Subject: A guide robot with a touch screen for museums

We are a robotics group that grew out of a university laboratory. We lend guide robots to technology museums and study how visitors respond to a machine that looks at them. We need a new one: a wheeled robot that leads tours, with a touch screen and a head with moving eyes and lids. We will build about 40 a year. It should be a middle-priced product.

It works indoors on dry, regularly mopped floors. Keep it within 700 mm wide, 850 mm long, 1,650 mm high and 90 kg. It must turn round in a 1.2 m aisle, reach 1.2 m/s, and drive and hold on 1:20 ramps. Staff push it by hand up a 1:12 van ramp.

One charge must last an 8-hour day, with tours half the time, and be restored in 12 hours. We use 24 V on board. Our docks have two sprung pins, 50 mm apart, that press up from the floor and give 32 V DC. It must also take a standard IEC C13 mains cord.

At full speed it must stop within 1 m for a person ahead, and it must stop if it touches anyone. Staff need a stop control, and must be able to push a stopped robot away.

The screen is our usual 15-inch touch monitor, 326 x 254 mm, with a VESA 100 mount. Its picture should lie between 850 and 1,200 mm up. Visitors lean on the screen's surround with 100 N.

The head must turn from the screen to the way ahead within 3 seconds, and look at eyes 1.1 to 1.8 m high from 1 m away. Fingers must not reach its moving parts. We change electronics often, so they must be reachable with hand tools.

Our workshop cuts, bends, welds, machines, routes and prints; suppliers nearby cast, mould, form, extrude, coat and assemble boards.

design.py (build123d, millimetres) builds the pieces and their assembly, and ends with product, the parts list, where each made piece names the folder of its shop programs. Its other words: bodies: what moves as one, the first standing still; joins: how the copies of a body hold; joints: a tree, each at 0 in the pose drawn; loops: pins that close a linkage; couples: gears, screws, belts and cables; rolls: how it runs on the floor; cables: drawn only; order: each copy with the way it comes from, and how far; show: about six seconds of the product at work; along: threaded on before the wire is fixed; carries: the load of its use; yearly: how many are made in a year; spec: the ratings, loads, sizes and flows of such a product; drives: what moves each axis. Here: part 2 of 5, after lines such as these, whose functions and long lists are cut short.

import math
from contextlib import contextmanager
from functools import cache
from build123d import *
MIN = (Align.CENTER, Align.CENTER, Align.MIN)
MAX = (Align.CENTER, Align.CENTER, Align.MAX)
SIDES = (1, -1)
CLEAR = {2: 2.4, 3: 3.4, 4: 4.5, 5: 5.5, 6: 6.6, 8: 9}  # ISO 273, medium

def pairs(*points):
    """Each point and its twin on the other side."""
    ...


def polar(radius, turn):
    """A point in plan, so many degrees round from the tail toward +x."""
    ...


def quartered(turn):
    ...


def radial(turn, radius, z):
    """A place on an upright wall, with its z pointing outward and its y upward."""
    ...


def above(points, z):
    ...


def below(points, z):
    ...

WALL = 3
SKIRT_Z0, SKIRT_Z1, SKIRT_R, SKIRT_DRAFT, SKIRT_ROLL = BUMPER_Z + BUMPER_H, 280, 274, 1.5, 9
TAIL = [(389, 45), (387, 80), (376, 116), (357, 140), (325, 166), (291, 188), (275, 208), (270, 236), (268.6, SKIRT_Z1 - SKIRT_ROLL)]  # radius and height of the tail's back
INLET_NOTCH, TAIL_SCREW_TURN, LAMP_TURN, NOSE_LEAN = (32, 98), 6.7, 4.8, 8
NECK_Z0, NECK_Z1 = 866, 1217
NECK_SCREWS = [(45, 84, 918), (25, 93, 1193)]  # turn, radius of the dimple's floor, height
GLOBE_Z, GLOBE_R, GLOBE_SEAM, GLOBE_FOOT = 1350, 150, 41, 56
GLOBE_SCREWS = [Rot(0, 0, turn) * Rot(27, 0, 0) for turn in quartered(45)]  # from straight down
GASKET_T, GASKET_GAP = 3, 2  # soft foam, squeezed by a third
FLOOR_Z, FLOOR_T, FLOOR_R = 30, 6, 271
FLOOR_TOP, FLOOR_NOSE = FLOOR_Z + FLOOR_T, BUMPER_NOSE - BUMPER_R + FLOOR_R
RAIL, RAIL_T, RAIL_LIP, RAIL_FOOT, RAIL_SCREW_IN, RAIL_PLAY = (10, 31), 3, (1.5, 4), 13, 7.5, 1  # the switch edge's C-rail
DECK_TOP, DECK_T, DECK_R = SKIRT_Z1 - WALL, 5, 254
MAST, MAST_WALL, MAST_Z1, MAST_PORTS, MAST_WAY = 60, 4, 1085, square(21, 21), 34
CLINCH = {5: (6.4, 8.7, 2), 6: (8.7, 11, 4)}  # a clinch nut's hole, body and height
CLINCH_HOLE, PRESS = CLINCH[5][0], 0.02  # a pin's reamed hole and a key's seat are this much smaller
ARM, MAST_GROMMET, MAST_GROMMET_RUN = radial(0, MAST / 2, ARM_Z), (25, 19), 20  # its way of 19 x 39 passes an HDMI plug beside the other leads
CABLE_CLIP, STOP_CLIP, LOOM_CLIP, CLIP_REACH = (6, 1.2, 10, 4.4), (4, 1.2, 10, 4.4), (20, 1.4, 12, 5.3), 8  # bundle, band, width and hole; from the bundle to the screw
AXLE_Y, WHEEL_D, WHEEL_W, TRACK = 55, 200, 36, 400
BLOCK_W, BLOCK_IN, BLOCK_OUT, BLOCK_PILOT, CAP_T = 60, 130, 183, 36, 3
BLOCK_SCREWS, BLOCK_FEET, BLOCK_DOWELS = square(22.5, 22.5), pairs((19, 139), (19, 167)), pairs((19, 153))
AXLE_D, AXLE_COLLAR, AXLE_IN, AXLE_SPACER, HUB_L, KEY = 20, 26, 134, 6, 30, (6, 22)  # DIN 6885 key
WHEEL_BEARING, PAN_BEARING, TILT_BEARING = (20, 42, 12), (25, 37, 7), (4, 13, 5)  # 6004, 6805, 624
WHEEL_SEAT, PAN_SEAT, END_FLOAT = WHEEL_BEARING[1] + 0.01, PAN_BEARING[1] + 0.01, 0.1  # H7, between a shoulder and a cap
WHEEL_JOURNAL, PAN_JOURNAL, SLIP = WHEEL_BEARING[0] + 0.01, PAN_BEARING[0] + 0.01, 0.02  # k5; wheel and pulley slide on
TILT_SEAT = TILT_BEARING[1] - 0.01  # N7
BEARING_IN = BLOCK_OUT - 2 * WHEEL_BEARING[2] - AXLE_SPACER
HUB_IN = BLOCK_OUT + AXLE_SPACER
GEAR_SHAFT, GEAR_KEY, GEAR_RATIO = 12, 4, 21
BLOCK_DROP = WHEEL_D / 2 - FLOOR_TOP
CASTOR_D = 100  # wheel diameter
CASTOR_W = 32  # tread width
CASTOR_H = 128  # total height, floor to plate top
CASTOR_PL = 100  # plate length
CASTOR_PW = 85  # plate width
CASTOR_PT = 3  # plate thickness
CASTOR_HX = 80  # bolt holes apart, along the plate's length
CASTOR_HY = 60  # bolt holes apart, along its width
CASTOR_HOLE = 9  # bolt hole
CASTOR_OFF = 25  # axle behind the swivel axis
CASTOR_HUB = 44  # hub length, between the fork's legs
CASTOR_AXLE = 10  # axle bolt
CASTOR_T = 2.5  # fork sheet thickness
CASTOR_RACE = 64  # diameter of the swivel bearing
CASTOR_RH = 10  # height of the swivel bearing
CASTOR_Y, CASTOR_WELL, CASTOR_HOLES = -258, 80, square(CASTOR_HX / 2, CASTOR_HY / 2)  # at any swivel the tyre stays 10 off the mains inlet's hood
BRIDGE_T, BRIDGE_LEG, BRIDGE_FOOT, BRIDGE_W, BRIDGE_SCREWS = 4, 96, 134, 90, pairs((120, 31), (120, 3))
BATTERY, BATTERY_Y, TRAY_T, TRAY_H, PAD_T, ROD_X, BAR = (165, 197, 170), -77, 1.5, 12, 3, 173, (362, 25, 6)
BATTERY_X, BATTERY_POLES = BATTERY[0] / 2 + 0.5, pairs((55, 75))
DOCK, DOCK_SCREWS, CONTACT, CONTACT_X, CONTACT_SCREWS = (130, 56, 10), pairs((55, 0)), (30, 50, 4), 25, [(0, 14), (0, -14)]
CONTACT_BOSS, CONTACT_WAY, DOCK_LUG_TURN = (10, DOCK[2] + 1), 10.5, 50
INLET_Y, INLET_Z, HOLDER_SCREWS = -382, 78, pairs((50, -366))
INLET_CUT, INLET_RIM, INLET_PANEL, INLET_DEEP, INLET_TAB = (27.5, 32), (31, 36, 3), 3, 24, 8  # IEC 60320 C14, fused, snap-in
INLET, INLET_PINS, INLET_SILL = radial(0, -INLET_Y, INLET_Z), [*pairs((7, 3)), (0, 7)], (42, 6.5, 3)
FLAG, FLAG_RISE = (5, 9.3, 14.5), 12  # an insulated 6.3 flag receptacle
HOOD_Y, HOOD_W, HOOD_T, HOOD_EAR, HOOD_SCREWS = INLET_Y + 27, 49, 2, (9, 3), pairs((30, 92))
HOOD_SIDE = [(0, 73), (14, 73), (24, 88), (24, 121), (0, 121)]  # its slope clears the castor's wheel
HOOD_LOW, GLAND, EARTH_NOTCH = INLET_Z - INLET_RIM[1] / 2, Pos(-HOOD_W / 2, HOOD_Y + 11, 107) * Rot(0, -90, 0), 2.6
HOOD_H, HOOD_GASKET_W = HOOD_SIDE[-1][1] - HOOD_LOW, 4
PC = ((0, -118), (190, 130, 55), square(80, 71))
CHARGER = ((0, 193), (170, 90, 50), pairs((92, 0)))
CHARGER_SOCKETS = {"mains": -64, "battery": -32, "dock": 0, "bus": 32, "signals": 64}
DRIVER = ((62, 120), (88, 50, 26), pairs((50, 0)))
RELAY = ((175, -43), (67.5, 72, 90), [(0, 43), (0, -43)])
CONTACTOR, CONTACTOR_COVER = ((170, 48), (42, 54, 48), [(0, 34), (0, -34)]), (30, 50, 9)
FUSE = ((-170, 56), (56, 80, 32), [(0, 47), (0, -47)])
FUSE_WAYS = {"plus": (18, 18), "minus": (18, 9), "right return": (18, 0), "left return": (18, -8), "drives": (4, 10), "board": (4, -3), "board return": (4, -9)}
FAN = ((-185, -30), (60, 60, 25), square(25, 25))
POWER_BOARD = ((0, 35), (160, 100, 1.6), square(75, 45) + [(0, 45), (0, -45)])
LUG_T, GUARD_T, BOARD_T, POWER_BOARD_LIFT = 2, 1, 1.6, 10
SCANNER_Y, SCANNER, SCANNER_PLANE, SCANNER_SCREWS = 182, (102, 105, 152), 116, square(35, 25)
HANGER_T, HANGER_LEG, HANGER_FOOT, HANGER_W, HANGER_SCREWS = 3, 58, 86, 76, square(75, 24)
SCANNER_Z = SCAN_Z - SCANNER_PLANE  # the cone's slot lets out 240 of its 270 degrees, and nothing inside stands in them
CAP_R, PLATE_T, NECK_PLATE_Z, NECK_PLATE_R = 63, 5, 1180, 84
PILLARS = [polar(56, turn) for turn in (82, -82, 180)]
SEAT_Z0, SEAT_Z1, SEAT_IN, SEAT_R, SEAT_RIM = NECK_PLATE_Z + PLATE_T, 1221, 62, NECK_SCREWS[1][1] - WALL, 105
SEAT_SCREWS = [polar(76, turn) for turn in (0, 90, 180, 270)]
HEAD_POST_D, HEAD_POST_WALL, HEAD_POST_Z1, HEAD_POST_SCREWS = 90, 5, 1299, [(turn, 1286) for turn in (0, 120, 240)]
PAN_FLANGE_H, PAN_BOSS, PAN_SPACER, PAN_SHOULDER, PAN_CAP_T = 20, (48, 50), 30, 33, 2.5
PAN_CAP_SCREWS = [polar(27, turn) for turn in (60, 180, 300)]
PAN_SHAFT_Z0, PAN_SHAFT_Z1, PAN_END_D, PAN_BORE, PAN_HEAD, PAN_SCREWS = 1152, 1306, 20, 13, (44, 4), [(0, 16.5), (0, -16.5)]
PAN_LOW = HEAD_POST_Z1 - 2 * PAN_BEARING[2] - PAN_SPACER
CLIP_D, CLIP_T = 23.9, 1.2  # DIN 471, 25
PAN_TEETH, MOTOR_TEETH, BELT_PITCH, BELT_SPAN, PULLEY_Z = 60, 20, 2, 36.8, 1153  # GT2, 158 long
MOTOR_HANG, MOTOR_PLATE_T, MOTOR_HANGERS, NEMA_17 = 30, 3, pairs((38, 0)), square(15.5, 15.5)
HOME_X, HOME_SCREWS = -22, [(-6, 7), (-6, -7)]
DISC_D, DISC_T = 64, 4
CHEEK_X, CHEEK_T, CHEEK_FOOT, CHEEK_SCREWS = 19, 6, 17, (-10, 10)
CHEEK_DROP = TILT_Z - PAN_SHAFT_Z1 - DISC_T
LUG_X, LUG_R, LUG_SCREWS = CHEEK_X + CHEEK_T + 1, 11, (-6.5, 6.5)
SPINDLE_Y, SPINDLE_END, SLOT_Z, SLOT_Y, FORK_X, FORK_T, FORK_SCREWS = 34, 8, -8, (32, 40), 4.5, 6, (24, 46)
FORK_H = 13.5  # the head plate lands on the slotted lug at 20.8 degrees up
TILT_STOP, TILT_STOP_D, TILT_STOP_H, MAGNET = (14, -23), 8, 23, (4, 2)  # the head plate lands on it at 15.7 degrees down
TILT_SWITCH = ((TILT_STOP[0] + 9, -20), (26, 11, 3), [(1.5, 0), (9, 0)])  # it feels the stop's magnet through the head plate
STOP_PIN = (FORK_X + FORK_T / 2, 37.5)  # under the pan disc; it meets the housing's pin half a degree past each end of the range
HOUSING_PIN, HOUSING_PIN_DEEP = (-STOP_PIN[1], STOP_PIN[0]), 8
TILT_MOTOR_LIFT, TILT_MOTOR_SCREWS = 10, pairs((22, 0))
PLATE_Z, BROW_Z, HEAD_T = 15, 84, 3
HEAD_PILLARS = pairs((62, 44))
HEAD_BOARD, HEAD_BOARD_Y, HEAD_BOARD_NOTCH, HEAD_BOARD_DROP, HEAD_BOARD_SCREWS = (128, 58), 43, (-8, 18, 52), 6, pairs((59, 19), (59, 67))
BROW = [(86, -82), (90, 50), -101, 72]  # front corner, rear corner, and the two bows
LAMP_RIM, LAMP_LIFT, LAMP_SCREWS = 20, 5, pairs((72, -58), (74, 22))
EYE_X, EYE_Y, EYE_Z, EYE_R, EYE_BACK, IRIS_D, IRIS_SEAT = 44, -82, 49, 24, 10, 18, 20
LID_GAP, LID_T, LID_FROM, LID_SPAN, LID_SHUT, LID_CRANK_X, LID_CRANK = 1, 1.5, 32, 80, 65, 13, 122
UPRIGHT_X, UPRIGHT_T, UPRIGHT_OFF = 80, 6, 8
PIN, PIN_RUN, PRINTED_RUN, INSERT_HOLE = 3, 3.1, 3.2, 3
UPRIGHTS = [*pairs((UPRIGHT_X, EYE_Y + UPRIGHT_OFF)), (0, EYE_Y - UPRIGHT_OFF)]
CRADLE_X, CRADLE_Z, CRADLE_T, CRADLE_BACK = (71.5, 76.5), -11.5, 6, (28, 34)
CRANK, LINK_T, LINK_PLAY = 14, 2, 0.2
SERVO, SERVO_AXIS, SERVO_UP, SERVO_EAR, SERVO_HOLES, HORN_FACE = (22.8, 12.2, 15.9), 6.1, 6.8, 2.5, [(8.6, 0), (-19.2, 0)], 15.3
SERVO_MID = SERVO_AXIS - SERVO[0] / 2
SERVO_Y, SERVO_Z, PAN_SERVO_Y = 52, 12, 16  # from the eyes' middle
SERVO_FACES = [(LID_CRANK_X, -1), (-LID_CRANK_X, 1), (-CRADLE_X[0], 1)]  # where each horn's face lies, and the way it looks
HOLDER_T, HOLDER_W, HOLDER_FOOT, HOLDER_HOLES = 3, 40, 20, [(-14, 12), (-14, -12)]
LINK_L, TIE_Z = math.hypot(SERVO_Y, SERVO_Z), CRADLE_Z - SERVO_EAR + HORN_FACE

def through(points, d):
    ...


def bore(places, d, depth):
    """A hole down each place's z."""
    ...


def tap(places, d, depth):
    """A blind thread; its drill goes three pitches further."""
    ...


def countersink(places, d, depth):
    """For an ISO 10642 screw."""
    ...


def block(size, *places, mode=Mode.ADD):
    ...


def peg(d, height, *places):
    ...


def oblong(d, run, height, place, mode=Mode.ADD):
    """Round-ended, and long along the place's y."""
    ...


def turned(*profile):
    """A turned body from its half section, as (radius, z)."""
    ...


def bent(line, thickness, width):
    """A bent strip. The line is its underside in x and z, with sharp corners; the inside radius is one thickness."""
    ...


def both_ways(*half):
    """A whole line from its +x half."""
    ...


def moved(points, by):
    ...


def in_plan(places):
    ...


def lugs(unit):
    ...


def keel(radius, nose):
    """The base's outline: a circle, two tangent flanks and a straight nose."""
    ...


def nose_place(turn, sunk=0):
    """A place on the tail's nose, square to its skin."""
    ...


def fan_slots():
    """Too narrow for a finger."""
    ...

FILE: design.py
BRIDGE_H = CASTOR_H - FLOOR_TOP
BRIDGE_LINE = both_ways((BRIDGE_LEG, BRIDGE_H), (BRIDGE_LEG, 0), (BRIDGE_FOOT, 0))


def make_castor_bridge():
    """Its feet are cut back to clear the bumper's rail."""
    room = Pos(0, -CASTOR_Y) * keel(FLOOR_R - RAIL_FOOT - 2, FLOOR_NOSE)
    with BuildPart() as bridge:
        bent(BRIDGE_LINE, BRIDGE_T, BRIDGE_W)
        extrude(room, CASTOR_H, both=True, mode=Mode.INTERSECT)
        through(CASTOR_HOLES, CLEAR[8])
        through(BRIDGE_SCREWS, CLEAR[6])
    return bridge.part


TRAY_LINE = both_ways((BATTERY[1] / 2 + 0.5 + TRAY_T, 0), (BATTERY[1] / 2 + 0.5 + TRAY_T, TRAY_H))


def make_battery_tray():
    """Its x runs fore and aft; an ear on each side takes the clamp rod."""
    with BuildPart() as tray:
        bent(TRAY_LINE, TRAY_T, 2 * BATTERY[0])
        with BuildSketch():
            RectangleRounded(40, 2 * ROD_X + 20, 6)
        extrude(amount=TRAY_T)
        through([(0, side * ROD_X) for side in SIDES], CLEAR[6])
    return tray.part


def make_battery_pad():
    with BuildPart() as pad:
        with BuildSketch():
            RectangleRounded(2 * BATTERY[0], BATTERY[1] - 4, 5)
        extrude(amount=PAD_T)
    return pad.part


def make_battery_bar():
    with BuildPart() as bar:
        with BuildSketch():
            RectangleRounded(BAR[0] + 4, BAR[1], 4)
        extrude(amount=BAR[2])
        through(pairs((ROD_X, 0)), CLEAR[6])
    return bar.part


HANGER_H = DECK_TOP - SCANNER_Z + HANGER_T
HANGER_LINE = both_ways((HANGER_LEG, 0), (HANGER_LEG, HANGER_H), (HANGER_FOOT, HANGER_H))


def make_scanner_hanger():
    with BuildPart() as hanger:
        bent(HANGER_LINE, HANGER_T, HANGER_W)
        through(SCANNER_SCREWS + HANGER_SCREWS, CLEAR[5])
    return hanger.part


def make_dock_block():
    with BuildPart() as dock:
        with BuildSketch():
            RectangleRounded(*DOCK[:2], 8)
        extrude(amount=DOCK[2])
        through(DOCK_SCREWS, CLEAR[5])
        through(pairs(*moved(CONTACT_SCREWS, (CONTACT_X, 0))), CLEAR[4])
        through(pairs((CONTACT_X, 0)), CONTACT_WAY)
    return dock.part


def make_dock_contact():
    """Its boss stands through the block, and the lug is clamped on that, metal to metal. The bevel lets the dock's sprung pins ride up."""
    with BuildPart() as contact:
        with BuildSketch():
            RectangleRounded(*CONTACT[:2], 4)
        extrude(amount=-CONTACT[2])
        chamfer(contact.faces().sort_by(Axis.Z)[0].edges(), 2)
        peg(*CONTACT_BOSS, (0, 0))
        tap([Pos(0, 0, CONTACT_BOSS[1])], 4, 9)
        countersink(below(CONTACT_SCREWS, -CONTACT[2]), 4, CONTACT[2])
    return contact.part


def hood_screws(y=HOOD_Y):
    return [Pos(x, y, z) * Rot(-90, 0, 0) for x, z in HOOD_SCREWS]


def make_inlet_holder():
    """Carries the mains inlet, whose tabs lie open at the back until the hood is on, and the lamp; it takes the two screws of the tail's nose."""
    (w, h), top, back, (ear_x, ear_z) = INLET_CUT, INLET_Z + INLET_RIM[1] / 2, INLET_Y + INLET_PANEL, HOOD_SCREWS[0]
    sill_y, sill_z = -TAIL[0][0] - 0.5, SKIRT_Z0 + 0.2
    with BuildPart() as holder:
        block((116, 14, 5), (0, HOLDER_SCREWS[0][1], FLOOR_TOP))
        block((108, 4, top - FLOOR_TOP), (0, INLET_Y + 8, FLOOR_TOP))
        block((INLET_NOTCH[0] - 0.6, INLET_PANEL, top - FLOOR_TOP), (0, back - INLET_PANEL / 2, FLOOR_TOP))
        block((w + 7.5, HOOD_Y - back, top - FLOOR_TOP), (0, (back + HOOD_Y) / 2, FLOOR_TOP))
        block((HOOD_W, 5, HOOD_H), (0, HOOD_Y - 2.5, HOOD_LOW))
        block((2 * ear_x + HOOD_EAR[0], 10, HOOD_EAR[0]), (0, HOOD_Y - 5, ear_z - HOOD_EAR[0] / 2))
        block((HOOD_W + 1, 2 * GASKET_GAP, HOOD_H), (0, HOOD_Y, HOOD_LOW), mode=Mode.SUBTRACT)  # the gasket's seat; the hood's ears stop beside it
        with BuildSketch(Plane.XZ.offset(-sill_y)) as sill:  # it stands on the bumper, outside the skirt
            with Locations((0, sill_z)):
                Rectangle(*INLET_SILL[:2], align=(Align.CENTER, Align.MIN))
            fillet(sill.vertices().group_by(Axis.Y)[-1], 5)
        extrude(amount=INLET_SILL[2])
        block((INLET_RIM[0] + 0.6, 2 * INLET_SILL[2], INLET_SILL[1]), (0, sill_y - 1, HOOD_LOW - 0.3), mode=Mode.SUBTRACT)  # the inlet goes in over it
        block((INLET_NOTCH[0] - 0.6, INLET_Y - sill_y, HOOD_LOW - sill_z - 0.2), (0, (INLET_Y + sill_y) / 2, sill_z))
        block((120, 2 * RAIL_FOOT + 1, RAIL_T + 0.5), (0, -FLOOR_NOSE, FLOOR_TOP), mode=Mode.SUBTRACT)
        block((w, 2 * INLET_PANEL, h), (0, back, INLET_Z - h / 2), mode=Mode.SUBTRACT)
        block((w + 3, HOOD_Y - back, h), (0, (back + HOOD_Y) / 2, INLET_Z - h / 2), mode=Mode.SUBTRACT)  # the snaps spring out here
        bore(hood_screws(), 4, 8)
        for turn, d, sunk, hole, depth in ((TAIL_SCREW_TURN, 10, 3.15, 5, 9), (-TAIL_SCREW_TURN, 10, 3.15, 5, 9), (LAMP_TURN, 7, 8.5, 3.2, 14)):
            peg(d, 16 - sunk, nose_place(turn, 16))
            bore([nose_place(turn, sunk)], hole, depth)
        through(HOLDER_SCREWS, CLEAR[4])
    return holder.part


def make_inlet_hood():
    """Goes over the wired inlet; a gland grips the mains lead, and the notch opposite it the earth wire."""
    (ear_x, ear_z), (ear, ear_t) = HOOD_SCREWS[0], HOOD_EAR
    with BuildPart() as hood:
        with BuildSketch(Plane.YZ):
            Polygon(*moved(HOOD_SIDE, (HOOD_Y, 0)), align=None)
        extrude(amount=HOOD_W / 2, both=True)
        offset(amount=-HOOD_T, openings=hood.faces().sort_by(Axis.Y)[0], kind=Kind.INTERSECTION)
        block((HOOD_W, HOOD_T, HOOD_SIDE[0][1] - HOOD_LOW), (0, HOOD_Y + HOOD_T / 2, HOOD_LOW))
        block((ear + 2, ear_t, ear), *((side * (ear_x - 1), HOOD_Y + ear_t / 2, ear_z - ear / 2) for side in SIDES))
        bore(hood_screws(HOOD_Y + ear_t), CLEAR[3], ear_t)
        bore([GLAND], 12.2, HOOD_T)
        block((10, 2 * EARTH_NOTCH, EARTH_NOTCH), (HOOD_W / 2, HOOD_Y, GLAND.position.Z - EARTH_NOTCH / 2), mode=Mode.SUBTRACT)
    return hood.part


def make_hood_gasket():
    """Keeps the castor's grit and mop water out of the hood's joint."""
    with BuildPart() as gasket:
        with BuildSketch():
            Rectangle(HOOD_W, HOOD_H)
            RectangleRounded(HOOD_W - 2 * HOOD_GASKET_W, HOOD_H - 2 * HOOD_GASKET_W, 2, mode=Mode.SUBTRACT)
        extrude(amount=GASKET_T)
    return gasket.part


# Wheel drives; z runs outward along the axle, y up

def make_drive_block():
    with BuildPart() as drive:
        with BuildSketch(Plane.XY.offset(BLOCK_IN)) as outline:
            with Locations((0, (BLOCK_W / 2 - BLOCK_DROP) / 2)):
                Rectangle(BLOCK_W, BLOCK_W / 2 + BLOCK_DROP)
            fillet(outline.vertices().group_by(Axis.Y)[-1], 6)
        extrude(amount=BLOCK_OUT - BLOCK_IN)
        through([(0, 0)], BLOCK_PILOT)
        with Locations((0, 0, BLOCK_OUT)):
            CounterSinkHole(WHEEL_SEAT / 2, WHEEL_SEAT / 2 + 0.5, BLOCK_OUT - BEARING_IN + END_FLOAT, counter_sink_angle=90)
        with Locations(*below([(0, 0)], BLOCK_IN)):
            CounterSinkHole(BLOCK_PILOT / 2, BLOCK_PILOT / 2 + 0.5, 1, counter_sink_angle=90)
        tap(above(BLOCK_SCREWS, BLOCK_OUT) + below(BLOCK_SCREWS, BLOCK_IN), 5, 12)
        tap([radial(0, BLOCK_DROP, z) * Pos(x, 0) for x, z in BLOCK_FEET], 8, 16)
        bore([radial(0, BLOCK_DROP, z) * Pos(x, 0) for x, z in BLOCK_DOWELS], 6.1, 12)
    return drive.part


def make_bearing_cap():
    with BuildPart() as cap:
        with BuildSketch():
            RectangleRounded(BLOCK_W, BLOCK_W, 6)
        extrude(amount=CAP_T)
        through([(0, 0)], BLOCK_PILOT)
        through(BLOCK_SCREWS, CLEAR[5])
    return cap.part


AXLE_END, KEY_AT, SOCKET_L, SOCKET_KEYWAY = HUB_IN + HUB_L - 1, HUB_IN + HUB_L / 2 - 1, 24, 18


def make_axle():
    """The gear's keyed shaft goes into the socket in its collar."""
    journal, r, collar, socket = WHEEL_JOURNAL / 2, (AXLE_D - SLIP) / 2, AXLE_COLLAR / 2, GEAR_SHAFT / 2
    with BuildPart() as axle:
        turned((0, AXLE_IN), (collar - 0.5, AXLE_IN), (collar, AXLE_IN + 0.5), (collar, BEARING_IN), (journal, BEARING_IN), (journal, BLOCK_OUT), (r, BLOCK_OUT + 1),
               (r, AXLE_END - 1), (r - 1, AXLE_END), (0, AXLE_END))
        bore(below([(0, 0)], AXLE_IN), GEAR_SHAFT, SOCKET_L)
        block((socket + 1.8, GEAR_KEY, SOCKET_KEYWAY), (socket / 2 + 0.9, 0, AXLE_IN), mode=Mode.SUBTRACT)
        tap([Pos(0, 0, AXLE_END)], 8, 18)
        with BuildSketch(Plane.YZ.offset(AXLE_D / 2)):
            with Locations((0, KEY_AT)):
                SlotOverall(KEY[1], KEY[0] - PRESS, rotation=90)
        extrude(amount=-3.5, mode=Mode.SUBTRACT)
    return axle.part


def sleeve(bore_d, outer_d, length):
    with BuildPart() as ring:
        turned((bore_d / 2, 0), (outer_d / 2, 0), (outer_d / 2, length), (bore_d / 2, length))
    return ring.part


def make_axle_spacer():
    return sleeve(AXLE_D + 0.1, AXLE_COLLAR, AXLE_SPACER)


# Neck and pan axis

def pillar(d, length, thread, depth):
    with BuildPart() as rod:
        Cylinder(d / 2, length, align=MIN)
        chamfer(rod.edges().filter_by(GeomType.CIRCLE), 0.4)
        tap([Pos(0, 0, length), Rot(180, 0, 0)], thread, depth)
    return rod.part


def make_neck_pillar():
    return pillar(10, NECK_PLATE_Z - MAST_Z1 - PLATE_T, 5, 12)


def make_neck_plate():
    with BuildPart() as plate:
        Cylinder(NECK_PLATE_R, PLATE_T, align=MIN)
        through([(0, 0)], PAN_END_D + 6)
        through(PILLARS, CLEAR[5])
        through(SEAT_SCREWS, CLEAR[4])
        through(moved(MOTOR_HANGERS, (0, -BELT_SPAN)), 4)
        through(moved(HOME_SCREWS, (HOME_X, 0)), 3)
    return plate.part


def make_motor_plate():
    """Its slots tighten the belt."""
    with BuildPart() as plate:
        with BuildSketch():
            RectangleRounded(44, 42, 3)
            RectangleRounded(2 * MOTOR_HANGERS[0][0] + 14, 20, 5)
            with Locations(*MOTOR_HANGERS):
                SlotCenterToCenter(3, CLEAR[4], rotation=90, mode=Mode.SUBTRACT)
        extrude(amount=MOTOR_PLATE_T)
        through([(0, 0)], 22.3)
        through(NEMA_17, CLEAR[3])
    return plate.part


def globe_screw_places(radius):
    """Each screw of the globe's foot, with its z toward the globe's middle."""
    return [Pos(0, 0, GLOBE_Z) * Rot(0, 180, 0) * way * Pos(0, 0, radius) * Rot(180, 0, 0) for way in GLOBE_SCREWS]


def make_globe_seat():
    """The black ring on the neck: the globe lies in its dish, and the upper neck screws go into its side."""
    turn, _, z = NECK_SCREWS[1]
    with BuildPart() as seat:
        turned((SEAT_IN, SEAT_Z0), (SEAT_R - 1, SEAT_Z0), (SEAT_R, SEAT_Z0 + 1), (SEAT_R, NECK_Z1 + 0.3), (SEAT_RIM, NECK_Z1 + 0.3), (SEAT_RIM, SEAT_Z1 - 1.5), (SEAT_RIM - 1.5, SEAT_Z1), (SEAT_IN, SEAT_Z1))
        with Locations((0, 0, GLOBE_Z)):
            Sphere(GLOBE_R, mode=Mode.SUBTRACT)
        tap(below(SEAT_SCREWS, SEAT_Z0), 4, 14)
        tap([radial(t, SEAT_R, z) for t in quartered(turn)], 5, 15)
        tap([place * Pos(0, 0, 0.1) for place in globe_screw_places(GLOBE_R)], 4, 11)
    return seat.part


def make_head_post():
    """Its mouth is bored for the pan housing."""
    outer, length = HEAD_POST_D / 2, HEAD_POST_Z1 - SEAT_Z0
    inner, mouth = outer - HEAD_POST_WALL, outer - WALL
    with BuildPart() as tube:
        turned((inner, 0), (outer, 0), (outer, length), (mouth + 0.5, length), (mouth, length - 0.5), (mouth, length - PAN_FLANGE_H), (inner, length - PAN_FLANGE_H))
        countersink([radial(turn, HEAD_POST_D / 2, z - SEAT_Z0) for turn, z in HEAD_POST_SCREWS], 3, WALL + 1)
    return tube.part


PAN_PLUG_R = HEAD_POST_D / 2 - WALL - 0.05


def make_pan_housing():
    """Plugs the post and holds both pan bearings; z = 0 is its top."""
    seat, boss, low = PAN_SEAT / 2, PAN_BOSS[0] / 2, PAN_LOW - HEAD_POST_Z1 - END_FLOAT
    with BuildPart() as housing:
        turned((seat + 0.5, 0), (seat, -0.5), (seat, low), (PAN_SHOULDER / 2, low), (PAN_SHOULDER / 2, -PAN_BOSS[1]), (boss, -PAN_BOSS[1]), (boss, -PAN_FLANGE_H),
               (PAN_PLUG_R - 1, -PAN_FLANGE_H), (PAN_PLUG_R, 1 - PAN_FLANGE_H), (PAN_PLUG_R, 0))
        tap(above(PAN_CAP_SCREWS, 0), 3, 8)
        bore(above([HOUSING_PIN], 0), PIN - PRESS, HOUSING_PIN_DEEP + 1)
        tap([radial(turn, PAN_PLUG_R, z - HEAD_POST_Z1) for turn, z in HEAD_POST_SCREWS], 3, 9)
    return housing.part


def make_pan_cap():
    with BuildPart() as cap:
        Cylinder(34, PAN_CAP_T, align=MIN)
        through([(0, 0)], PAN_SHOULDER)
        countersink(above(PAN_CAP_SCREWS, PAN_CAP_T), 3, 3)
    return cap.part


def make_pan_shaft():
    """Hollow, for the head's cable."""
    r, end, head, bore_r = PAN_JOURNAL / 2, (PAN_END_D - SLIP) / 2, PAN_HEAD[0] / 2, PAN_BORE / 2
    groove, under = PAN_LOW - CLIP_T - 0.1, PAN_SHAFT_Z1 - PAN_HEAD[1]
    with BuildPart() as shaft:
        turned((bore_r, PAN_SHAFT_Z0), (end - 0.5, PAN_SHAFT_Z0), (end, PAN_SHAFT_Z0 + 0.5), (end, groove - 4), (r - 0.5, groove - 4), (r, groove - 3.5), (r, groove), (CLIP_D / 2, groove),
               (CLIP_D / 2, PAN_LOW), (r, PAN_LOW), (r, HEAD_POST_Z1), (r + 1.5, HEAD_POST_Z1), (r + 1.5, under), (head, under), (head, PAN_SHAFT_Z1), (bore_r, PAN_SHAFT_Z1))
        through(PAN_SCREWS, 4)
    return shaft.part


def make_pan_spacer():
    return sleeve(PAN_BEARING[0] + 0.1, PAN_BEARING[0] + 3, PAN_SPACER)


# Head

def cheek_screws():
    return pairs(*((CHEEK_X + CHEEK_T / 2, y) for y in CHEEK_SCREWS)) + [(FORK_X + FORK_T / 2, y) for y in FORK_SCREWS]


def make_pan_disc():
    with BuildPart() as disc:
        with BuildSketch():
            Circle(DISC_D / 2)
            with Locations((FORK_X + FORK_T / 2, FORK_SCREWS[1] - 15)):
                SlotCenterToCenter(30, 13, rotation=90)
        extrude(amount=DISC_T)
        through([(0, 0)], PAN_BORE)
        through(PAN_SCREWS, CLEAR[4])
        through([STOP_PIN], PIN - PRESS)
        countersink(below([*cheek_screws(), TILT_STOP], 0), 3, DISC_T)
    return disc.part


def make_cheek():
    """z runs along the tilt axis; the boss bears on the bearing's inner ring."""
    with BuildPart() as cheek:
        with BuildSketch():
            with BuildLine():
                CenterArc((0, 0), 6, 0, 180)
                Polyline((-CHEEK_FOOT, 3 - CHEEK_DROP), (-CHEEK_FOOT, -CHEEK_DROP), (CHEEK_FOOT, -CHEEK_DROP), (CHEEK_FOOT, 3 - CHEEK_DROP))
            make_hull()
        extrude(amount=CHEEK_T)
        peg(6.5, 1, (0, 0, CHEEK_T))
        through([(0, 0)], 4)
        tap([radial(0, CHEEK_DROP, CHEEK_T / 2) * Pos(x, 0) for x in CHEEK_SCREWS], 3, 5.5)
    return cheek.part


def make_slotted_lug():
    """The tilt spindle's pin runs in its slot, and reaches neither end; its rear corner stops the head's upward tilt."""
    with BuildPart() as lug:
        with BuildSketch() as outline:
            with Locations((sum(FORK_SCREWS) / 2, -CHEEK_DROP)):
                Rectangle(FORK_SCREWS[1] - FORK_SCREWS[0] + 7, FORK_H, align=(Align.CENTER, Align.MIN))
            fillet(outline.vertices().group_by(Axis.Y)[-1], 4)
            with Locations((sum(SLOT_Y) / 2, SLOT_Z)):
                SlotCenterToCenter(SLOT_Y[1] - SLOT_Y[0], 4.1, mode=Mode.SUBTRACT)
        extrude(amount=FORK_T)
        tap([radial(0, CHEEK_DROP, FORK_T / 2) * Pos(x, 0) for x in FORK_SCREWS], 3, 5)
    return lug.part


def make_tilt_stop():
    """Stops the head plate square to the spindle's thrust."""
    with BuildPart() as stop:
        Cylinder(TILT_STOP_D / 2, TILT_STOP_H, align=MIN)
        chamfer(stop.edges().group_by(Axis.Z)[0], 0.4)
        tap([Rot(180, 0, 0)], 3, 10)
        bore([Pos(0, 0, TILT_STOP_H)], MAGNET[0] + 0.1, MAGNET[1])
    return stop.part


def make_tilt_lug():
    """Hangs under the head plate and holds a tilt bearing; z = 0 is the side of the cheek."""
    with BuildPart() as lug:
        with BuildSketch():
            Circle(LUG_R)
            Rectangle(2 * LUG_R, PLATE_Z, align=(Align.CENTER, Align.MIN))
        extrude(amount=-CHEEK_T)
        through([(0, 0)], 10)
        CounterSinkHole(TILT_SEAT / 2, TILT_SEAT / 2 + 0.3, TILT_BEARING[2], counter_sink_angle=90)
        tap([radial(180, PLATE_Z, -CHEEK_T / 2) * Pos(x, 0) for x in LUG_SCREWS], 3, 6)
    return lug.part


def lug_screws():
    return pairs(*((LUG_X + CHEEK_T / 2, y) for y in LUG_SCREWS))


def make_head_plate():
    back = HEAD_BOARD_Y + HEAD_BOARD[1] / 2
    with BuildPart() as plate:
        with BuildSketch() as outline:
            Polygon(*both_ways((20, EYE_Y - 15), (UPRIGHT_X + 5, EYE_Y - 1), (UPRIGHT_X + 5, EYE_Y + 18), (68, EYE_Y + 36), (68, back)), align=None)
            fillet(outline.vertices(), 5)
            with Locations((0, EYE_Y + 21)):  # the eye pan servo swings in this window
                RectangleRounded(20, 48, 3, mode=Mode.SUBTRACT)
            with Locations(*pairs((EYE_X - 2, EYE_Y + 27))):
                RectangleRounded(40, 56, 8, mode=Mode.SUBTRACT)
            with Locations((4, SPINDLE_Y - 1)):  # for the spindle; the plate behind it lands on the slotted lug
                RectangleRounded(20, 18, 4, mode=Mode.SUBTRACT)
            with Locations((0, -5)):  # for the cable, and the driver to the disc's screws
                SlotOverall(48, 24, rotation=90, mode=Mode.SUBTRACT)
        extrude(amount=HEAD_T)
        through(UPRIGHTS + HEAD_PILLARS + lug_screws(), CLEAR[3])
        through(HEAD_BOARD_SCREWS + moved(TILT_MOTOR_SCREWS, (0, SPINDLE_Y)) + lugs(TILT_SWITCH), 3)
    return plate.part


def brow_outline(inset=0):
    (x0, y0), (x1, y1), front, back = BROW
    with BuildSketch() as outline:
        with BuildLine():
            ThreePointArc((-x0, y0), (0, front), (x0, y0))
            Line((x0, y0), (x1, y1))
            ThreePointArc((x1, y1), (0, back), (-x1, y1))
            Line((-x1, y1), (-x0, y0))
        make_face()
        if inset:
            offset(amount=-inset, kind=Kind.INTERSECTION)
        fillet(outline.vertices(), 6)
    return outline.sketch


def servo_place(x, way):
    """A lid or eye tilt servo's place, from the eyes' middle: its horn's face lies at x, and its case reaches back."""
    return Location(Plane((x - way * HORN_FACE, SERVO_Y, SERVO_Z), (0, -1, 0), (way, 0, 0)))


def servo_holder_place(x, way):
    """Its holder hangs from the brow plate, with the foot toward the horn."""
    return Location(Plane((x - way * (HORN_FACE + HOLDER_T), EYE_Y + SERVO_Y - SERVO_MID, BROW_Z), (-way, 0, 0), (0, 0, -1)))


def servo_holder_screws():
    return in_plan(servo_holder_place(*face) * Pos(hole) for face in SERVO_FACES for hole in HOLDER_HOLES)


def make_brow_plate():
    with BuildPart() as plate:
        with BuildSketch():
            add(brow_outline())
            with Locations((0, 2)):
                SlotOverall(92, 22, rotation=90, mode=Mode.SUBTRACT)
        extrude(amount=HEAD_T)
        through(UPRIGHTS + HEAD_PILLARS + servo_holder_screws(), CLEAR[3])
        through(LAMP_SCREWS, 3)
    return plate.part


PILLAR_L = BROW_Z - PLATE_Z - HEAD_T


def make_head_pillar():
    return pillar(6, PILLAR_L, 3, 8)


def make_upright():
    """A post of the eye frame; its lobe holds the pin that lids and cradle turn on. y is up."""
    low = PLATE_Z + HEAD_T - EYE_Z
    with BuildPart() as upright:
        with BuildSketch() as outline:
            with Locations((UPRIGHT_OFF, low)):
                Rectangle(7, PILLAR_L, align=(Align.CENTER, Align.MIN))
            with Locations((UPRIGHT_OFF / 2 - 1, 0)):
                SlotCenterToCenter(UPRIGHT_OFF - 2, 8)
            fillet([v for v in outline.vertices() if abs(v.Y) < 5 and v.X > 1], 3.5)
        extrude(amount=UPRIGHT_T / 2, both=True)
        through([(0, 0)], PIN - PRESS)
        tap([Pos(UPRIGHT_OFF, low) * Rot(90, 0, 0), Pos(UPRIGHT_OFF, low + PILLAR_L) * Rot(-90, 0, 0)], 3, 8)
    return upright.part


HOLDER_DROP = BROW_Z - EYE_Z - SERVO_Z
HOLDER_LINE = [(-HOLDER_FOOT, 0), (0, 0), (0, HOLDER_DROP + 10)]

def make_servo_holder():
    with BuildPart() as holder:
        bent(HOLDER_LINE, HOLDER_T, HOLDER_W)
        through(HOLDER_HOLES, 3)
        block((10, SERVO[0] + 0.4, SERVO[1] + 0.6), (0, 0, HOLDER_DROP - SERVO[1] / 2 - 0.3), mode=Mode.SUBTRACT)
        bore([radial(90, 0, HOLDER_DROP) * Pos(x - SERVO_MID, 0) for x, _ in SERVO_HOLES], 2, HOLDER_T)
    return holder.part


def make_eyeball():
    """Open at the back; the cradle's arm goes between its two columns, and the lever takes the tie bar."""
    with BuildPart() as eye:
        Sphere(EYE_R, rotation=(0, 0, 90))
        with BuildPart(mode=Mode.SUBTRACT):
            Sphere(EYE_R - 2, rotation=(0, 0, 90))
            split(bisect_by=Plane.XZ.offset(IRIS_SEAT - 2), keep=Keep.BOTTOM)
            Cylinder(4.5, 2 * EYE_R, mode=Mode.SUBTRACT)
        split(bisect_by=Plane.XZ.offset(-EYE_BACK))
        block((10, 10, CRADLE_T + 0.4), (0, 0, CRADLE_Z - 0.2), mode=Mode.SUBTRACT)
        with BuildSketch(Plane.XY.offset(TIE_Z)):
            with Locations((0, CRANK / 2)):
                SlotCenterToCenter(CRANK, 6, rotation=90)
        extrude(amount=-5)
        bore([radial(0, EYE_R + 1, 0)], IRIS_D + 0.2, EYE_R + 1 - IRIS_SEAT)
        bore(below([(0, 0)], -EYE_R), PIN_RUN, EYE_R + 6)
        bore([Pos(0, CRANK, TIE_Z)], INSERT_HOLE, 5)
    return eye.part


def swung(radius, angle):
    """(y, z) of a point so many degrees up from straight ahead, about the eyes' axis."""
    return -radius * math.cos(math.radians(angle)), radius * math.sin(math.radians(angle))


def make_left_lid():
    """Its origin is the eye's middle; hub and crank lie toward the nose."""
    inner, outer = EYE_R + LID_GAP, EYE_R + LID_GAP + LID_T
    with BuildPart() as lid:
        with BuildSketch(Plane.XY.rotated((180 - LID_FROM - LID_SPAN, 0, 0))):
            Circle(outer)
            split(bisect_by=Plane.XZ, keep=Keep.BOTTOM)
        revolve(axis=Axis.X, revolution_arc=LID_SPAN)
        peg(8, CRADLE_X[0] - EYE_X - 0.3, radial(90, 0, 0))
        peg(7, EYE_X - UPRIGHT_T / 2 - 0.3, radial(-90, 0, 0))
        with BuildSketch(Plane.YZ.offset(LID_CRANK_X - EYE_X)):
            with Locations(swung(CRANK / 2, LID_CRANK)):
                SlotCenterToCenter(CRANK, 6, rotation=-LID_CRANK)
        extrude(amount=4)
        Sphere(inner, rotation=(20, 30, 0), mode=Mode.SUBTRACT)
        bore([radial(90, EYE_X, 0)], PRINTED_RUN, 2 * EYE_X)
        bore([Pos(LID_CRANK_X - EYE_X, *swung(CRANK, LID_CRANK)) * Rot(0, -90, 0)], INSERT_HOLE, 4)
    return lid.part


def make_right_lid():
    with BuildPart() as lid:
        add(mirror(make_left_lid(), Plane.YZ, mode=Mode.PRIVATE))
    return lid.part


def make_eye_cradle():
    """Tilts both eyes; it carries the eye pan servo in its middle. Its origin lies between the eyes."""
    (x0, x1), (y0, y1) = CRADLE_X, CRADLE_BACK
    servo = Pos(0, PAN_SERVO_Y) * Rot(0, 0, -90)
    with BuildPart() as cradle:
        with BuildSketch(Plane.XY.offset(CRADLE_Z)):
            with Locations((0, (y0 + y1) / 2)):
                Rectangle(2 * x1, y1 - y0)
            with Locations(*pairs((EYE_X, y0 / 2))):
                SlotCenterToCenter(y0, 7, rotation=90)
            with Locations(*pairs(((x0 + x1) / 2, y1 / 2))):
                Rectangle(x1 - x0, y1)
            with Locations(servo * Pos(SERVO_MID, 0)):
                RectangleRounded(SERVO[0] + 12, 20, 3)
                Rectangle(SERVO[0] + 0.4, SERVO[1] + 0.6, mode=Mode.SUBTRACT)
        extrude(amount=CRADLE_T)
        for x, top in ((x0, 0), (-x1, CRANK)):  # the ears; the right one goes on up as the crank
            with BuildSketch(Plane.YZ.offset(x)):
                with Locations((0, (CRADLE_Z + 4 + top) / 2)):
                    SlotCenterToCenter(top - CRADLE_Z - 4, 8, rotation=90)
            extrude(amount=x1 - x0)
        bore([radial(90 * side, x1, 0) for side in SIDES], PRINTED_RUN, x1 - x0)
        bore([radial(-90, x1, CRANK)], PIN_RUN, x1 - x0)
        through(pairs((EYE_X, 0)), PRINTED_RUN)
        through([servo * Pos(hole) for hole in SERVO_HOLES], 1.7)
    return cradle.part


TIE_PINS = [*pairs((EYE_X, CRANK)), (0, PAN_SERVO_Y + CRANK)]


def make_tie_bar():
    with BuildPart() as bar:
        with BuildSketch():
            with Locations((0, CRANK + 10)):
                SlotCenterToCenter(2 * EYE_X, 5)
            for x, y in TIE_PINS:
                with Locations((x, (y + CRANK + 10) / 2)):
                    SlotCenterToCenter(abs(y - CRANK - 10), 7, rotation=90)
        extrude(amount=LINK_T)
        through(TIE_PINS, PIN_RUN)
    return bar.part


def make_link():
    with BuildPart() as link:
        with BuildSketch():
            with Locations((LINK_L / 2, 0)):
                Rectangle(LINK_L, 4.5)
            with Locations((0, 0), (LINK_L, 0)):
                Circle(3.5)
        extrude(amount=LINK_T)
        through([(0, 0), (LINK_L, 0)], PIN_RUN)
    return link.part


# Circuit boards, bare

def make_power_board():
    with BuildPart() as board:
        with BuildSketch():
            RectangleRounded(*POWER_BOARD[1][:2], 3)
        extrude(amount=BOARD_T)
        through(POWER_BOARD[2], 3.2)
    return board.part


def make_head_board():
    """It hangs face down, so its x is the head's -x; the notch clears the tilt spindle."""
    x0, x1, y1 = HEAD_BOARD_NOTCH
    with BuildPart() as board:
        with BuildSketch() as outline:
            with Locations((0, HEAD_BOARD_Y)):
                Rectangle(*HEAD_BOARD)
            with Locations((-(x0 + x1) / 2, y1 / 2)):
                Rectangle(x1 - x0, y1, mode=Mode.SUBTRACT)
            fillet(outline.vertices(), 2)
        extrude(amount=BOARD_T)
        through(HEAD_BOARD_SCREWS, 3.2)
    return board.part


def make_lamp_board():
    with BuildPart() as board:
        with BuildSketch():
            add(brow_outline(1))
            add(brow_outline(1 + LAMP_RIM), mode=Mode.SUBTRACT)
        extrude(amount=BOARD_T)
        through(LAMP_SCREWS, 3.2)
    return board.part


# Standard parts

def hexagon(across, height, z=0, mode=Mode.ADD):
    with BuildSketch(Plane.XY.offset(z)) as section:
        RegularPolygon(across / 2, 6, major_radius=False)
    extrude(section.sketch, height, mode=mode)


def make_cap_screw(d, length):
    head, key = {2: (3.8, 1.5), 3: (5.5, 2.5), 4: (7, 3), 5: (8.5, 4), 6: (10, 5), 8: (13, 6)}[d]
    with BuildPart() as screw:
        turned((0, -length), (0.38 * d, -length), (d / 2, 0.12 * d - length), (d / 2, 0), (head / 2, 0), (head / 2, 0.9 * d), (0.45 * head, d), (0, d))
        hexagon(key, d, 0.45 * d, Mode.SUBTRACT)
    return screw.part


def make_button_screw(d, length):
    head, key = {3: (5.7, 2), 4: (7.6, 2.5), 5: (9.5, 3), 6: (10.5, 4), 8: (14, 5)}[d]
    with BuildPart() as screw:
        turned((0, -length), (0.38 * d, -length), (d / 2, 0.12 * d - length), (d / 2, 0), (head / 2, 0), (head / 2, 0.08 * d), (0.45 * head, 0.22 * d), (0.35 * head, 0.42 * d), (0.2 * head, 0.55 * d), (0, 0.55 * d))
        hexagon(key, d, 0.2 * d, Mode.SUBTRACT)
    return screw.part


def make_flange_screw(d, length):
    """ISO 7380-2"""
    with BuildPart() as screw:
        add(make_button_screw(d, length))
        peg({4: 9.4, 5: 11.8}[d], 0.2 * d, (0, 0))
    return screw.part


def make_sunk_screw(d, length):
    with BuildPart() as screw:
        turned((0, -length), (0.4 * d, -length), (d / 2, 0.1 * d - length), (d / 2, -0.62 * d), (1.12 * d, 0), (0, 0))
        hexagon({3: 2, 4: 2.5}[d], d, -0.44 * d, Mode.SUBTRACT)
    return screw.part


def make_tapping_screw(d, length):
    with BuildPart() as screw:
        turned((0, -length), (d / 2, 0.7 * d - length), (d / 2, 0), (2, 0), (2, 0.9), (1.3, 1.6), (0, 1.6))
        block((2, 0.5, 1), (0, 0, 0.6), Rot(0, 0, 90) * Pos(0, 0, 0.6), mode=Mode.SUBTRACT)
    return screw.part


def make_shoulder_screw(shoulder, length, d, thread):
    with BuildPart() as screw:
        turned((0, -length - thread), (d / 2, -length - thread), (d / 2, -length), (shoulder / 2, -length), (shoulder / 2, 0), (shoulder / 2 + 1, 0), (shoulder / 2 + 1, d), (0, d))
        hexagon(d / 2 + 0.5, d, 0.4 * d, Mode.SUBTRACT)
    return screw.part


PIVOT_D = 4  # shoulder diameter, h8
PIVOT_L = 8  # shoulder length, +0.25 / 0
PIVOT_M = 3  # thread, major diameter
PIVOT_PITCH = 0.5  # thread pitch
PIVOT_B = 7  # thread length below the shoulder, neck included
PIVOT_NECK = 2.2  # neck diameter between thread and shoulder
PIVOT_NECKW = 1.5  # neck length, without thread
PIVOT_RELIEF = 1  # grinding relief under the head, where the shoulder doesn't guide
PIVOT_HEAD = 7  # head diameter
PIVOT_K = 3  # head height
PIVOT_HEX = 2  # hexagon socket, across flats
PIVOT_SOCKET = 1.5  # socket depth


def make_spindle_screw():
    down = (Align.CENTER, Align.CENTER, Align.MAX)
    with BuildPart() as screw:
        with Locations((0, 0, PIVOT_L + PIVOT_K)):
            Cylinder(PIVOT_HEAD / 2, PIVOT_K, align=down)
        chamfer(screw.edges().group_by(Axis.Z)[-1], 0.04 * PIVOT_HEAD)
        with BuildSketch(Plane.XY.offset(PIVOT_L + PIVOT_K)):
            RegularPolygon(PIVOT_HEX / 2, 6, major_radius=False)
        extrude(amount=-PIVOT_SOCKET, mode=Mode.SUBTRACT)
        with Locations((0, 0, PIVOT_L)):
            Cylinder(0.47 * PIVOT_D, PIVOT_RELIEF, align=down)
        with Locations((0, 0, PIVOT_L - PIVOT_RELIEF)):
            Cylinder(PIVOT_D / 2, PIVOT_L - PIVOT_RELIEF, align=down)  # the ground shoulder
        chamfer(screw.edges().group_by(Axis.Z)[0], 0.03 * PIVOT_D)
        Cylinder(PIVOT_NECK / 2, PIVOT_NECKW, align=down)
        with Locations((0, 0, -PIVOT_NECKW)):
            Cylinder(PIVOT_M / 2, PIVOT_B - PIVOT_NECKW, align=down)  # the thread, at its major diameter
        chamfer(screw.edges().group_by(Axis.Z)[0], 0.6 * PIVOT_PITCH)
    return screw.part


def make_nut(d, across, height, insert=0):
    with BuildPart() as nut:
        hexagon(across, height)
        if insert:
            peg(0.9 * across, insert, (0, 0, height))
        through([(0, 0)], d)
    return nut.part


def make_pin(d, length):
    with BuildPart() as pin:
        Cylinder(d / 2, length, align=MIN)
        chamfer(pin.edges().filter_by(GeomType.CIRCLE), d / 10)
    return pin.part


def make_rod(d, length):
    with BuildPart() as rod:
        Cylinder(d / 2, length, align=MAX)
    return rod.part


def make_insert(d, length):
    with BuildPart() as insert:
        turned((d / 2, 0), (d / 2, -length), (d / 2 + 0.5, -length), (d / 2 + 0.5, 0))
    return insert.part


def make_inner_ring(d, outside, width):
    return sleeve(d, d + 0.32 * (outside - d), width)


def make_outer_ring(d, outside, width):
    return sleeve(d + 0.32 * (outside - d) + 0.5, outside, width)


def make_key():
    with BuildPart() as key:
        with BuildSketch():
            SlotOverall(KEY[1], KEY[0], rotation=90)
        extrude(amount=KEY[0])
    return key.part


def make_circlip():
    with BuildPart() as clip:
        add(sleeve(CLIP_D, CLIP_D + 5, CLIP_T))
        block((10, 3, CLIP_T), (CLIP_D / 2, 0), mode=Mode.SUBTRACT)
    return clip.part


def make_grommet(hole_d, way_d, wall):
    hole, way = hole_d / 2, way_d / 2
    with BuildPart() as grommet:
        turned((way, -2), (hole + 1.5, -2), (hole + 1.5, 0), (hole, 0), (hole, wall), (hole + 3, wall), (hole + 3, wall + 2), (way, wall + 2))
    return grommet.part


def make_mast_grommet():
    hole, way = MAST_GROMMET
    with BuildPart() as grommet:
        for d, z, height in ((hole + 1.5, -2, 2), (hole, 0, MAST_WALL), (hole + 6, MAST_WALL, 2)):
            oblong(d, MAST_GROMMET_RUN, height, Pos(0, 0, z))
        oblong(way, MAST_GROMMET_RUN, MAST_WALL + 4, Pos(0, 0, -2), Mode.SUBTRACT)
    return grommet.part


def make_gland():
    with BuildPart() as gland:
        turned((0, -8), (6, -8), (6, 5.5), (8.35, 5.5), (8.35, 16), (6, 22), (0, 22))
        hexagon(15, 3.5)
        through([(0, 0)], 6)
    return gland.part


def make_cable_bush():
    """Split rubber, a little larger than its hole; it grips the head's cable, so that the twist stays below it."""
    r = PAN_BORE / 2 + 0.2
    with BuildPart() as bush:
        turned((2, 0), (r, 0), (r, DISC_T), (r + 1, DISC_T), (r + 1, DISC_T + 1), (2, DISC_T + 1))
    return bush.part


def make_p_clip(bundle, band, width, hole):
    """Drawn closed; the cable runs along y."""
    r, screw = bundle / 2 + band, bundle / 2 + CLIP_REACH
    with BuildPart() as clip:
        with BuildSketch(Plane.XZ):
            Rectangle(screw + width / 2, 2 * band + 0.2, align=(Align.MIN, Align.MIN))
            with Locations((0, r)):
                Circle(r)
                Circle(bundle / 2, mode=Mode.SUBTRACT)
        extrude(amount=width / 2, both=True)
        through([(screw, 0)], hole)
    return clip.part


def make_clinch_nut(d):
    hole, body, height = CLINCH[d]
    with BuildPart() as nut:
        turned((d / 2, -0.9), (hole / 2, -0.9), (hole / 2, 0), (body / 2, 0), (body / 2, height), (d / 2, height))
    return nut.part


def make_crank_pin():
    with BuildPart() as pin:
        turned((1.15, -7), (PIN / 2, -7), (PIN / 2, 0), (2.25, 0), (2.25, 0.35), (1.15, 0.35))
    return pin.part


def make_led():
    with BuildPart() as led:
        turned((0, 0), (1.9, 0), (1.9, 1), (1.5, 1), (1.5, 3.7), (1.1, 4.7), (0, 5.2))
        block((3, 0.5, 4), (0, 0, -4))
    return led.part


# Bought units

def make_wheel_centre():
    rim, mid = WHEEL_D / 2 - 14, TRACK / 2
    with BuildPart() as centre:
        turned((AXLE_D / 2, HUB_IN), (20, HUB_IN), (20, mid - 4), (rim - 6, mid - 4), (rim - 5, mid - WHEEL_W / 2), (rim, mid - WHEEL_W / 2), (rim, mid + WHEEL_W / 2),
               (rim - 5, mid + WHEEL_W / 2), (rim - 6, mid + 4), (20, mid + 4), (20, HUB_IN + HUB_L), (AXLE_D / 2, HUB_IN + HUB_L))
        through([polar(52, 60 * k) for k in range(6)], 30)
        block((AXLE_D / 2 + 2.8, KEY[0], HUB_L), (AXLE_D / 4 + 1.4, 0, HUB_IN), mode=Mode.SUBTRACT)
    return centre.part


def make_tyre():
    with BuildPart() as tyre:
        with BuildSketch(Plane.XZ) as section:
            with Locations((WHEEL_D / 2 - 7, TRACK / 2)):
                Rectangle(14, WHEEL_W)
            fillet(section.vertices().group_by(Axis.X)[-1], 8)
        revolve(axis=Axis.Z)
    return tyre.part


GEAR_FLANGE_T, GEAR_BACK, MOTOR_BACK, BRAKE_BACK, ENCODER_BACK = 7, 64, 30, 10, 4
MOTOR_SOCKET, BRAKE_D, ENCODER_D = MOTOR_BACK + 11, 46, 40
BRAKE_SOCKET, ENCODER_SOCKET = (0, BRAKE_D / 2 + 4, BRAKE_BACK + 8), (0, ENCODER_D / 2 + 7, (ENCODER_BACK + BRAKE_BACK) / 2)


def make_wheel_gear():
    with BuildPart() as gear:
        with BuildSketch(Plane.XY.offset(BLOCK_IN)):
            RectangleRounded(BLOCK_W, BLOCK_W, 6)
        extrude(amount=-GEAR_FLANGE_T)
        peg(52, BLOCK_IN - GEAR_BACK, (0, 0, GEAR_BACK))
        peg(BLOCK_PILOT - 0.04, 3, (0, 0, BLOCK_IN))
        bore([Pos(0, 0, BLOCK_IN + 3)], GEAR_SHAFT + 0.1, 25)
        through(BLOCK_SCREWS, CLEAR[5])
    return gear.part


def make_wheel_motor():
    with BuildPart() as motor:
        turned((0, MOTOR_BACK), (27, MOTOR_BACK), (28, MOTOR_BACK + 1), (28, GEAR_BACK - 3), (25, GEAR_BACK), (0, GEAR_BACK))
        block((18, 10, 14), (0, 30, MOTOR_SOCKET - 7))  # socket of the phases, Hall sensors and encoder
    return motor.part


def make_wheel_brake():
    """On the motor's rear shaft, with the encoder behind it; its springs hold the shaft unless its coil has current."""
    with BuildPart() as brake:
        turned((0, ENCODER_BACK), (ENCODER_D / 2, ENCODER_BACK), (ENCODER_D / 2, BRAKE_BACK), (BRAKE_D / 2, BRAKE_BACK), (BRAKE_D / 2, MOTOR_BACK), (0, MOTOR_BACK))
        with Locations(BRAKE_SOCKET):  # socket of the coil
            Box(8, 8, 8, align=(Align.CENTER, Align.MAX, Align.CENTER))
        with Locations(ENCODER_SOCKET):  # the encoder's second output, for the safety relay
            Box(12, 10, BRAKE_BACK - ENCODER_BACK, align=(Align.CENTER, Align.MAX, Align.CENTER))
    return brake.part


def make_gear_output():
    with BuildPart() as shaft:
        peg(GEAR_SHAFT - 0.04, AXLE_IN + SOCKET_L - 3 - (BLOCK_IN - 22), (0, 0, BLOCK_IN - 22))
        block((GEAR_KEY, GEAR_KEY - 0.04, SOCKET_KEYWAY - 3), (GEAR_SHAFT / 2 - 0.5, 0, AXLE_IN + 1))
    return shaft.part


def make_castor_plate():
    with BuildPart() as plate:
        with Locations((0, 0, -CASTOR_PT / 2)):
            Box(CASTOR_PL, CASTOR_PW, CASTOR_PT)
        fillet(plate.edges().filter_by(Axis.Z), 2.5 * CASTOR_PT)
        with GridLocations(CASTOR_HX, CASTOR_HY, 2, 2):
            Hole(CASTOR_HOLE / 2)
        with Locations((0, 0, -CASTOR_PT)):  # upper ball race
            Cone(0.36 * CASTOR_RACE, 0.46 * CASTOR_RACE, 0.45 * CASTOR_RH, rotation=(180, 0, 0), align=(Align.CENTER, Align.CENTER, Align.MIN))
        floor = CASTOR_PT + CASTOR_RH + CASTOR_T
        with Locations((0, 0, -floor / 2 - 0.2)):  # king pin, riveted under the fork
            Cylinder(CASTOR_AXLE / 2 + 1, floor + 0.4 - CASTOR_PT)
        with Locations((0, 0, -floor - 0.2)):
            Cone(0.8 * CASTOR_AXLE + 1, 0.6 * CASTOR_AXLE, 0.3 * CASTOR_AXLE, rotation=(180, 0, 0), align=(Align.CENTER, Align.CENTER, Align.MIN))
        Cylinder(0.8 * CASTOR_AXLE, CASTOR_PT, mode=Mode.SUBTRACT)  # the pin's head lies sunk in the plate
    return plate.part


def make_castor_fork():
    top, axle = -CASTOR_PT - CASTOR_RH, CASTOR_D / 2 - CASTOR_H
    with BuildPart() as fork:
        with BuildSketch(Plane.YZ):  # bent sheet: a crown and two legs
            with Locations((0, top - CASTOR_H)):
                RectangleRounded(CASTOR_HUB + 2 * CASTOR_T, 2 * CASTOR_H, 2.5 * CASTOR_T)
                RectangleRounded(CASTOR_HUB, 2 * CASTOR_H - 2 * CASTOR_T, 1.5 * CASTOR_T, mode=Mode.SUBTRACT)
        extrude(amount=2 * CASTOR_D, both=True)
        with BuildSketch(Plane.XZ):  # outline from the side
            with Locations((-CASTOR_OFF, axle)):
                Circle(1.3 * CASTOR_AXLE)
            with Locations((0, top - CASTOR_RH / 2)):
                Rectangle(CASTOR_RACE, CASTOR_RH)
            make_hull()
        extrude(amount=CASTOR_D, both=True, mode=Mode.INTERSECT)
        with Locations((0, 0, top)):  # lower ball race
            Cone(CASTOR_RACE / 2, 0.46 * CASTOR_RACE, 0.5 * CASTOR_RH, align=(Align.CENTER, Align.CENTER, Align.MIN))
        with Locations((0, 0, top)):
            Cylinder(CASTOR_AXLE / 2 + 1.1, 3 * CASTOR_RH, mode=Mode.SUBTRACT)
        with Locations(Location((-CASTOR_OFF, 0, axle), (90, 0, 0))):
            Cylinder(CASTOR_AXLE / 2, CASTOR_HUB + 2 * CASTOR_T + 1.6 * CASTOR_AXLE)
        for side in (-1, 1):  # bolt head and nut
            with BuildSketch(Plane((-CASTOR_OFF, side * (CASTOR_HUB / 2 + CASTOR_T), axle), (1, 0, 0), (0, side, 0))):
                RegularPolygon(0.8 * CASTOR_AXLE, 6, major_radius=False)
            extrude(amount=0.65 * CASTOR_AXLE)
    return fork.part


def make_castor_wheel():
    with BuildPart() as wheel:
        with Locations(Location((-CASTOR_OFF, 0, CASTOR_D / 2 - CASTOR_H), (90, 0, 0))):
            Cylinder(CASTOR_D / 2, CASTOR_W)
        fillet(wheel.edges().filter_by(GeomType.CIRCLE), 0.16 * CASTOR_W)
        for side in (-1, 1):
            with Locations(Location((-CASTOR_OFF, side * CASTOR_W / 2, CASTOR_D / 2 - CASTOR_H), (90, 0, 0))):
                Cylinder(0.38 * CASTOR_D, 0.06 * CASTOR_W, mode=Mode.SUBTRACT)  # the rim lies in from the tread
                Cylinder(0.33 * CASTOR_D, 0.6 * CASTOR_W, mode=Mode.SUBTRACT)
        with Locations(Location((-CASTOR_OFF, 0, CASTOR_D / 2 - CASTOR_H), (90, 0, 0))):
            Cylinder(0.9 * CASTOR_AXLE + 2, CASTOR_HUB - 0.4)
            Cylinder(CASTOR_AXLE / 2 + 0.1, 2 * CASTOR_HUB, mode=Mode.SUBTRACT)
    return wheel.part


def make_battery():
    with BuildPart() as battery:
        with BuildSketch():
            RectangleRounded(*BATTERY[:2], 5)
        extrude(amount=BATTERY[2])
        block((36, 40, 12), *((x * 1.18, y + 5, BATTERY[2] - 12) for x, y in BATTERY_POLES), mode=Mode.SUBTRACT)
        peg(14, 5, *((x, y, BATTERY[2] - 12) for x, y in BATTERY_POLES))
        bore(above(BATTERY_POLES, BATTERY[2] - 7), 6, 12)
    return battery.part


def make_cable_lug(d):
    with BuildPart() as lug:
        peg(2 * d, 1, (0, 0))
        block((d, 2 * d, 1), (0, 1.25 * d))
        block((d, 1.5 * d, d), (0, 2.5 * d))
        through([(0, 0)], d + 0.4)
    return lug.part


def make_pole_boot():
    """Pushed over a battery pole's screw, whose head it grips, and over the lug."""
    with BuildPart() as boot:
        peg(16, 14.5, (0, 0, -5))
        block((9, 23, 8.5), (0, 11.5, -1))
        bore(below([(0, 0)], -5), 14.2, 7.5)
        bore(below([(0, 0)], -5), 9.8, 12.7)
        block((6.4, 18, 11.2), (0, 15, -5), mode=Mode.SUBTRACT)
    return boot.part


def make_flag_terminal():
    """z = 0 is the root of the inlet's tab; the wire leaves along y."""
    w, _, length = FLAG
    with BuildPart() as flag:
        block(FLAG, (0, 0, -length - 0.5))
        block((w, FLAG_RISE, w), (0, FLAG_RISE / 2, -length - 0.5))
        block((0.76, 6.3, INLET_TAB + 0.5), (0, 0, -INLET_TAB - 0.5), mode=Mode.SUBTRACT)
        bore([Pos(0, FLAG_RISE, (w - 1) / 2 - length) * Rot(-90, 0, 0)], 2.6, FLAG_RISE)
    return flag.part


def lugged_case(unit):
    """A unit's case on its base plate."""
    _, size, holes = unit
    with BuildSketch() as base:
        Rectangle(max(size[0], 2 * max(x for x, _ in holes) + 12), max(size[1], 2 * max(y for _, y in holes) + 12))
    extrude(base.sketch, LUG_T)
    block(size, (0, 0))
    through(holes, CLEAR[4])


def make_computer():
    w, d, h = PC[1]
    with BuildPart() as computer:
        lugged_case(PC)
        block((6, d, 12), *((10 * k, 0, h - 12) for k in range(-8, 9)), mode=Mode.SUBTRACT)
        block((15, 6, 9), *((x, d / 2, 16) for x in range(-60, 61, 20)))  # supply, CAN, network, video and USB
        peg(8, 110, (w / 2 - 6, 10 - d / 2, h))  # radio aerial
    return computer.part


def make_charger():
    w, d, h = CHARGER[1]
    with BuildPart() as charger:
        lugged_case(CHARGER)
        block((w - 20, 4, 5), *((0, 8 * k, h - 5) for k in range(-3, 5)), mode=Mode.SUBTRACT)
        block((24, 10, 8), *((x, 6 - d / 2, h) for x in CHARGER_SOCKETS.values()))
    return charger.part


def make_motor_driver():
    w, d, h = DRIVER[1]
    with BuildPart() as driver:
        lugged_case(DRIVER)
        block((w - 16, 9, 8), (0, 6 - d / 2, h), (0, d / 2 - 6, h))  # motor and encoder; supplies, CAN and stop inputs
    return driver.part


def make_safety_relay():
    w, d, h = RELAY[1]
    with BuildPart() as relay:
        lugged_case(RELAY)
        block((w, 14, 22), *((0, side * (d / 2 - 7), h - 22) for side in SIDES), mode=Mode.SUBTRACT)
        bore(above([(x, side * (d / 2 - 7)) for side in SIDES for x in range(-30, 31, 6)], h - 22), 3.5, 2)
    return relay.part


def make_contactor():
    with BuildPart() as contactor:
        lugged_case(CONTACTOR)
        block(CONTACTOR_COVER, (0, 0, CONTACTOR[1][2]))  # over both studs
    return contactor.part


def make_fuse_box():
    """Each lead has a terminal of its own, sunk in the cover; the knob is the isolator's."""
    top = FUSE[1][2]
    with BuildPart() as box:
        lugged_case(FUSE)
        bore(above(FUSE_WAYS.values(), top), 5.5, 3)
        peg(26, 4, (-12, -24, top))
        block((6, 26, 14), (-12, -24, top))
    return box.part


def make_fan():
    w, _, h = FAN[1]
    with BuildPart() as fan:
        with BuildSketch():
            RectangleRounded(w, w, 4)
            Circle(w / 2 - 1.5, mode=Mode.SUBTRACT)
        extrude(amount=h)
        peg(26, h - 2, (0, 0))
        block((w - 2, 3, 2), (0, 0), Rot(0, 0, 90))
        block((17, 1.2, 18), *(Rot(0, 0, 360 * k / 7) * Pos(18, 0, 6) * Rot(40, 0, 0) for k in range(7)))
        through(FAN[2], CLEAR[4])
    return fan.part


def make_fan_guard():
    slots = fan_slots()
    with BuildPart() as guard:
        with BuildSketch():
            RectangleRounded(FAN[1][0], FAN[1][0], 4)
            add(slots, mode=Mode.SUBTRACT)
        extrude(amount=GUARD_T)
        through(FAN[2], CLEAR[4])
    return guard.part
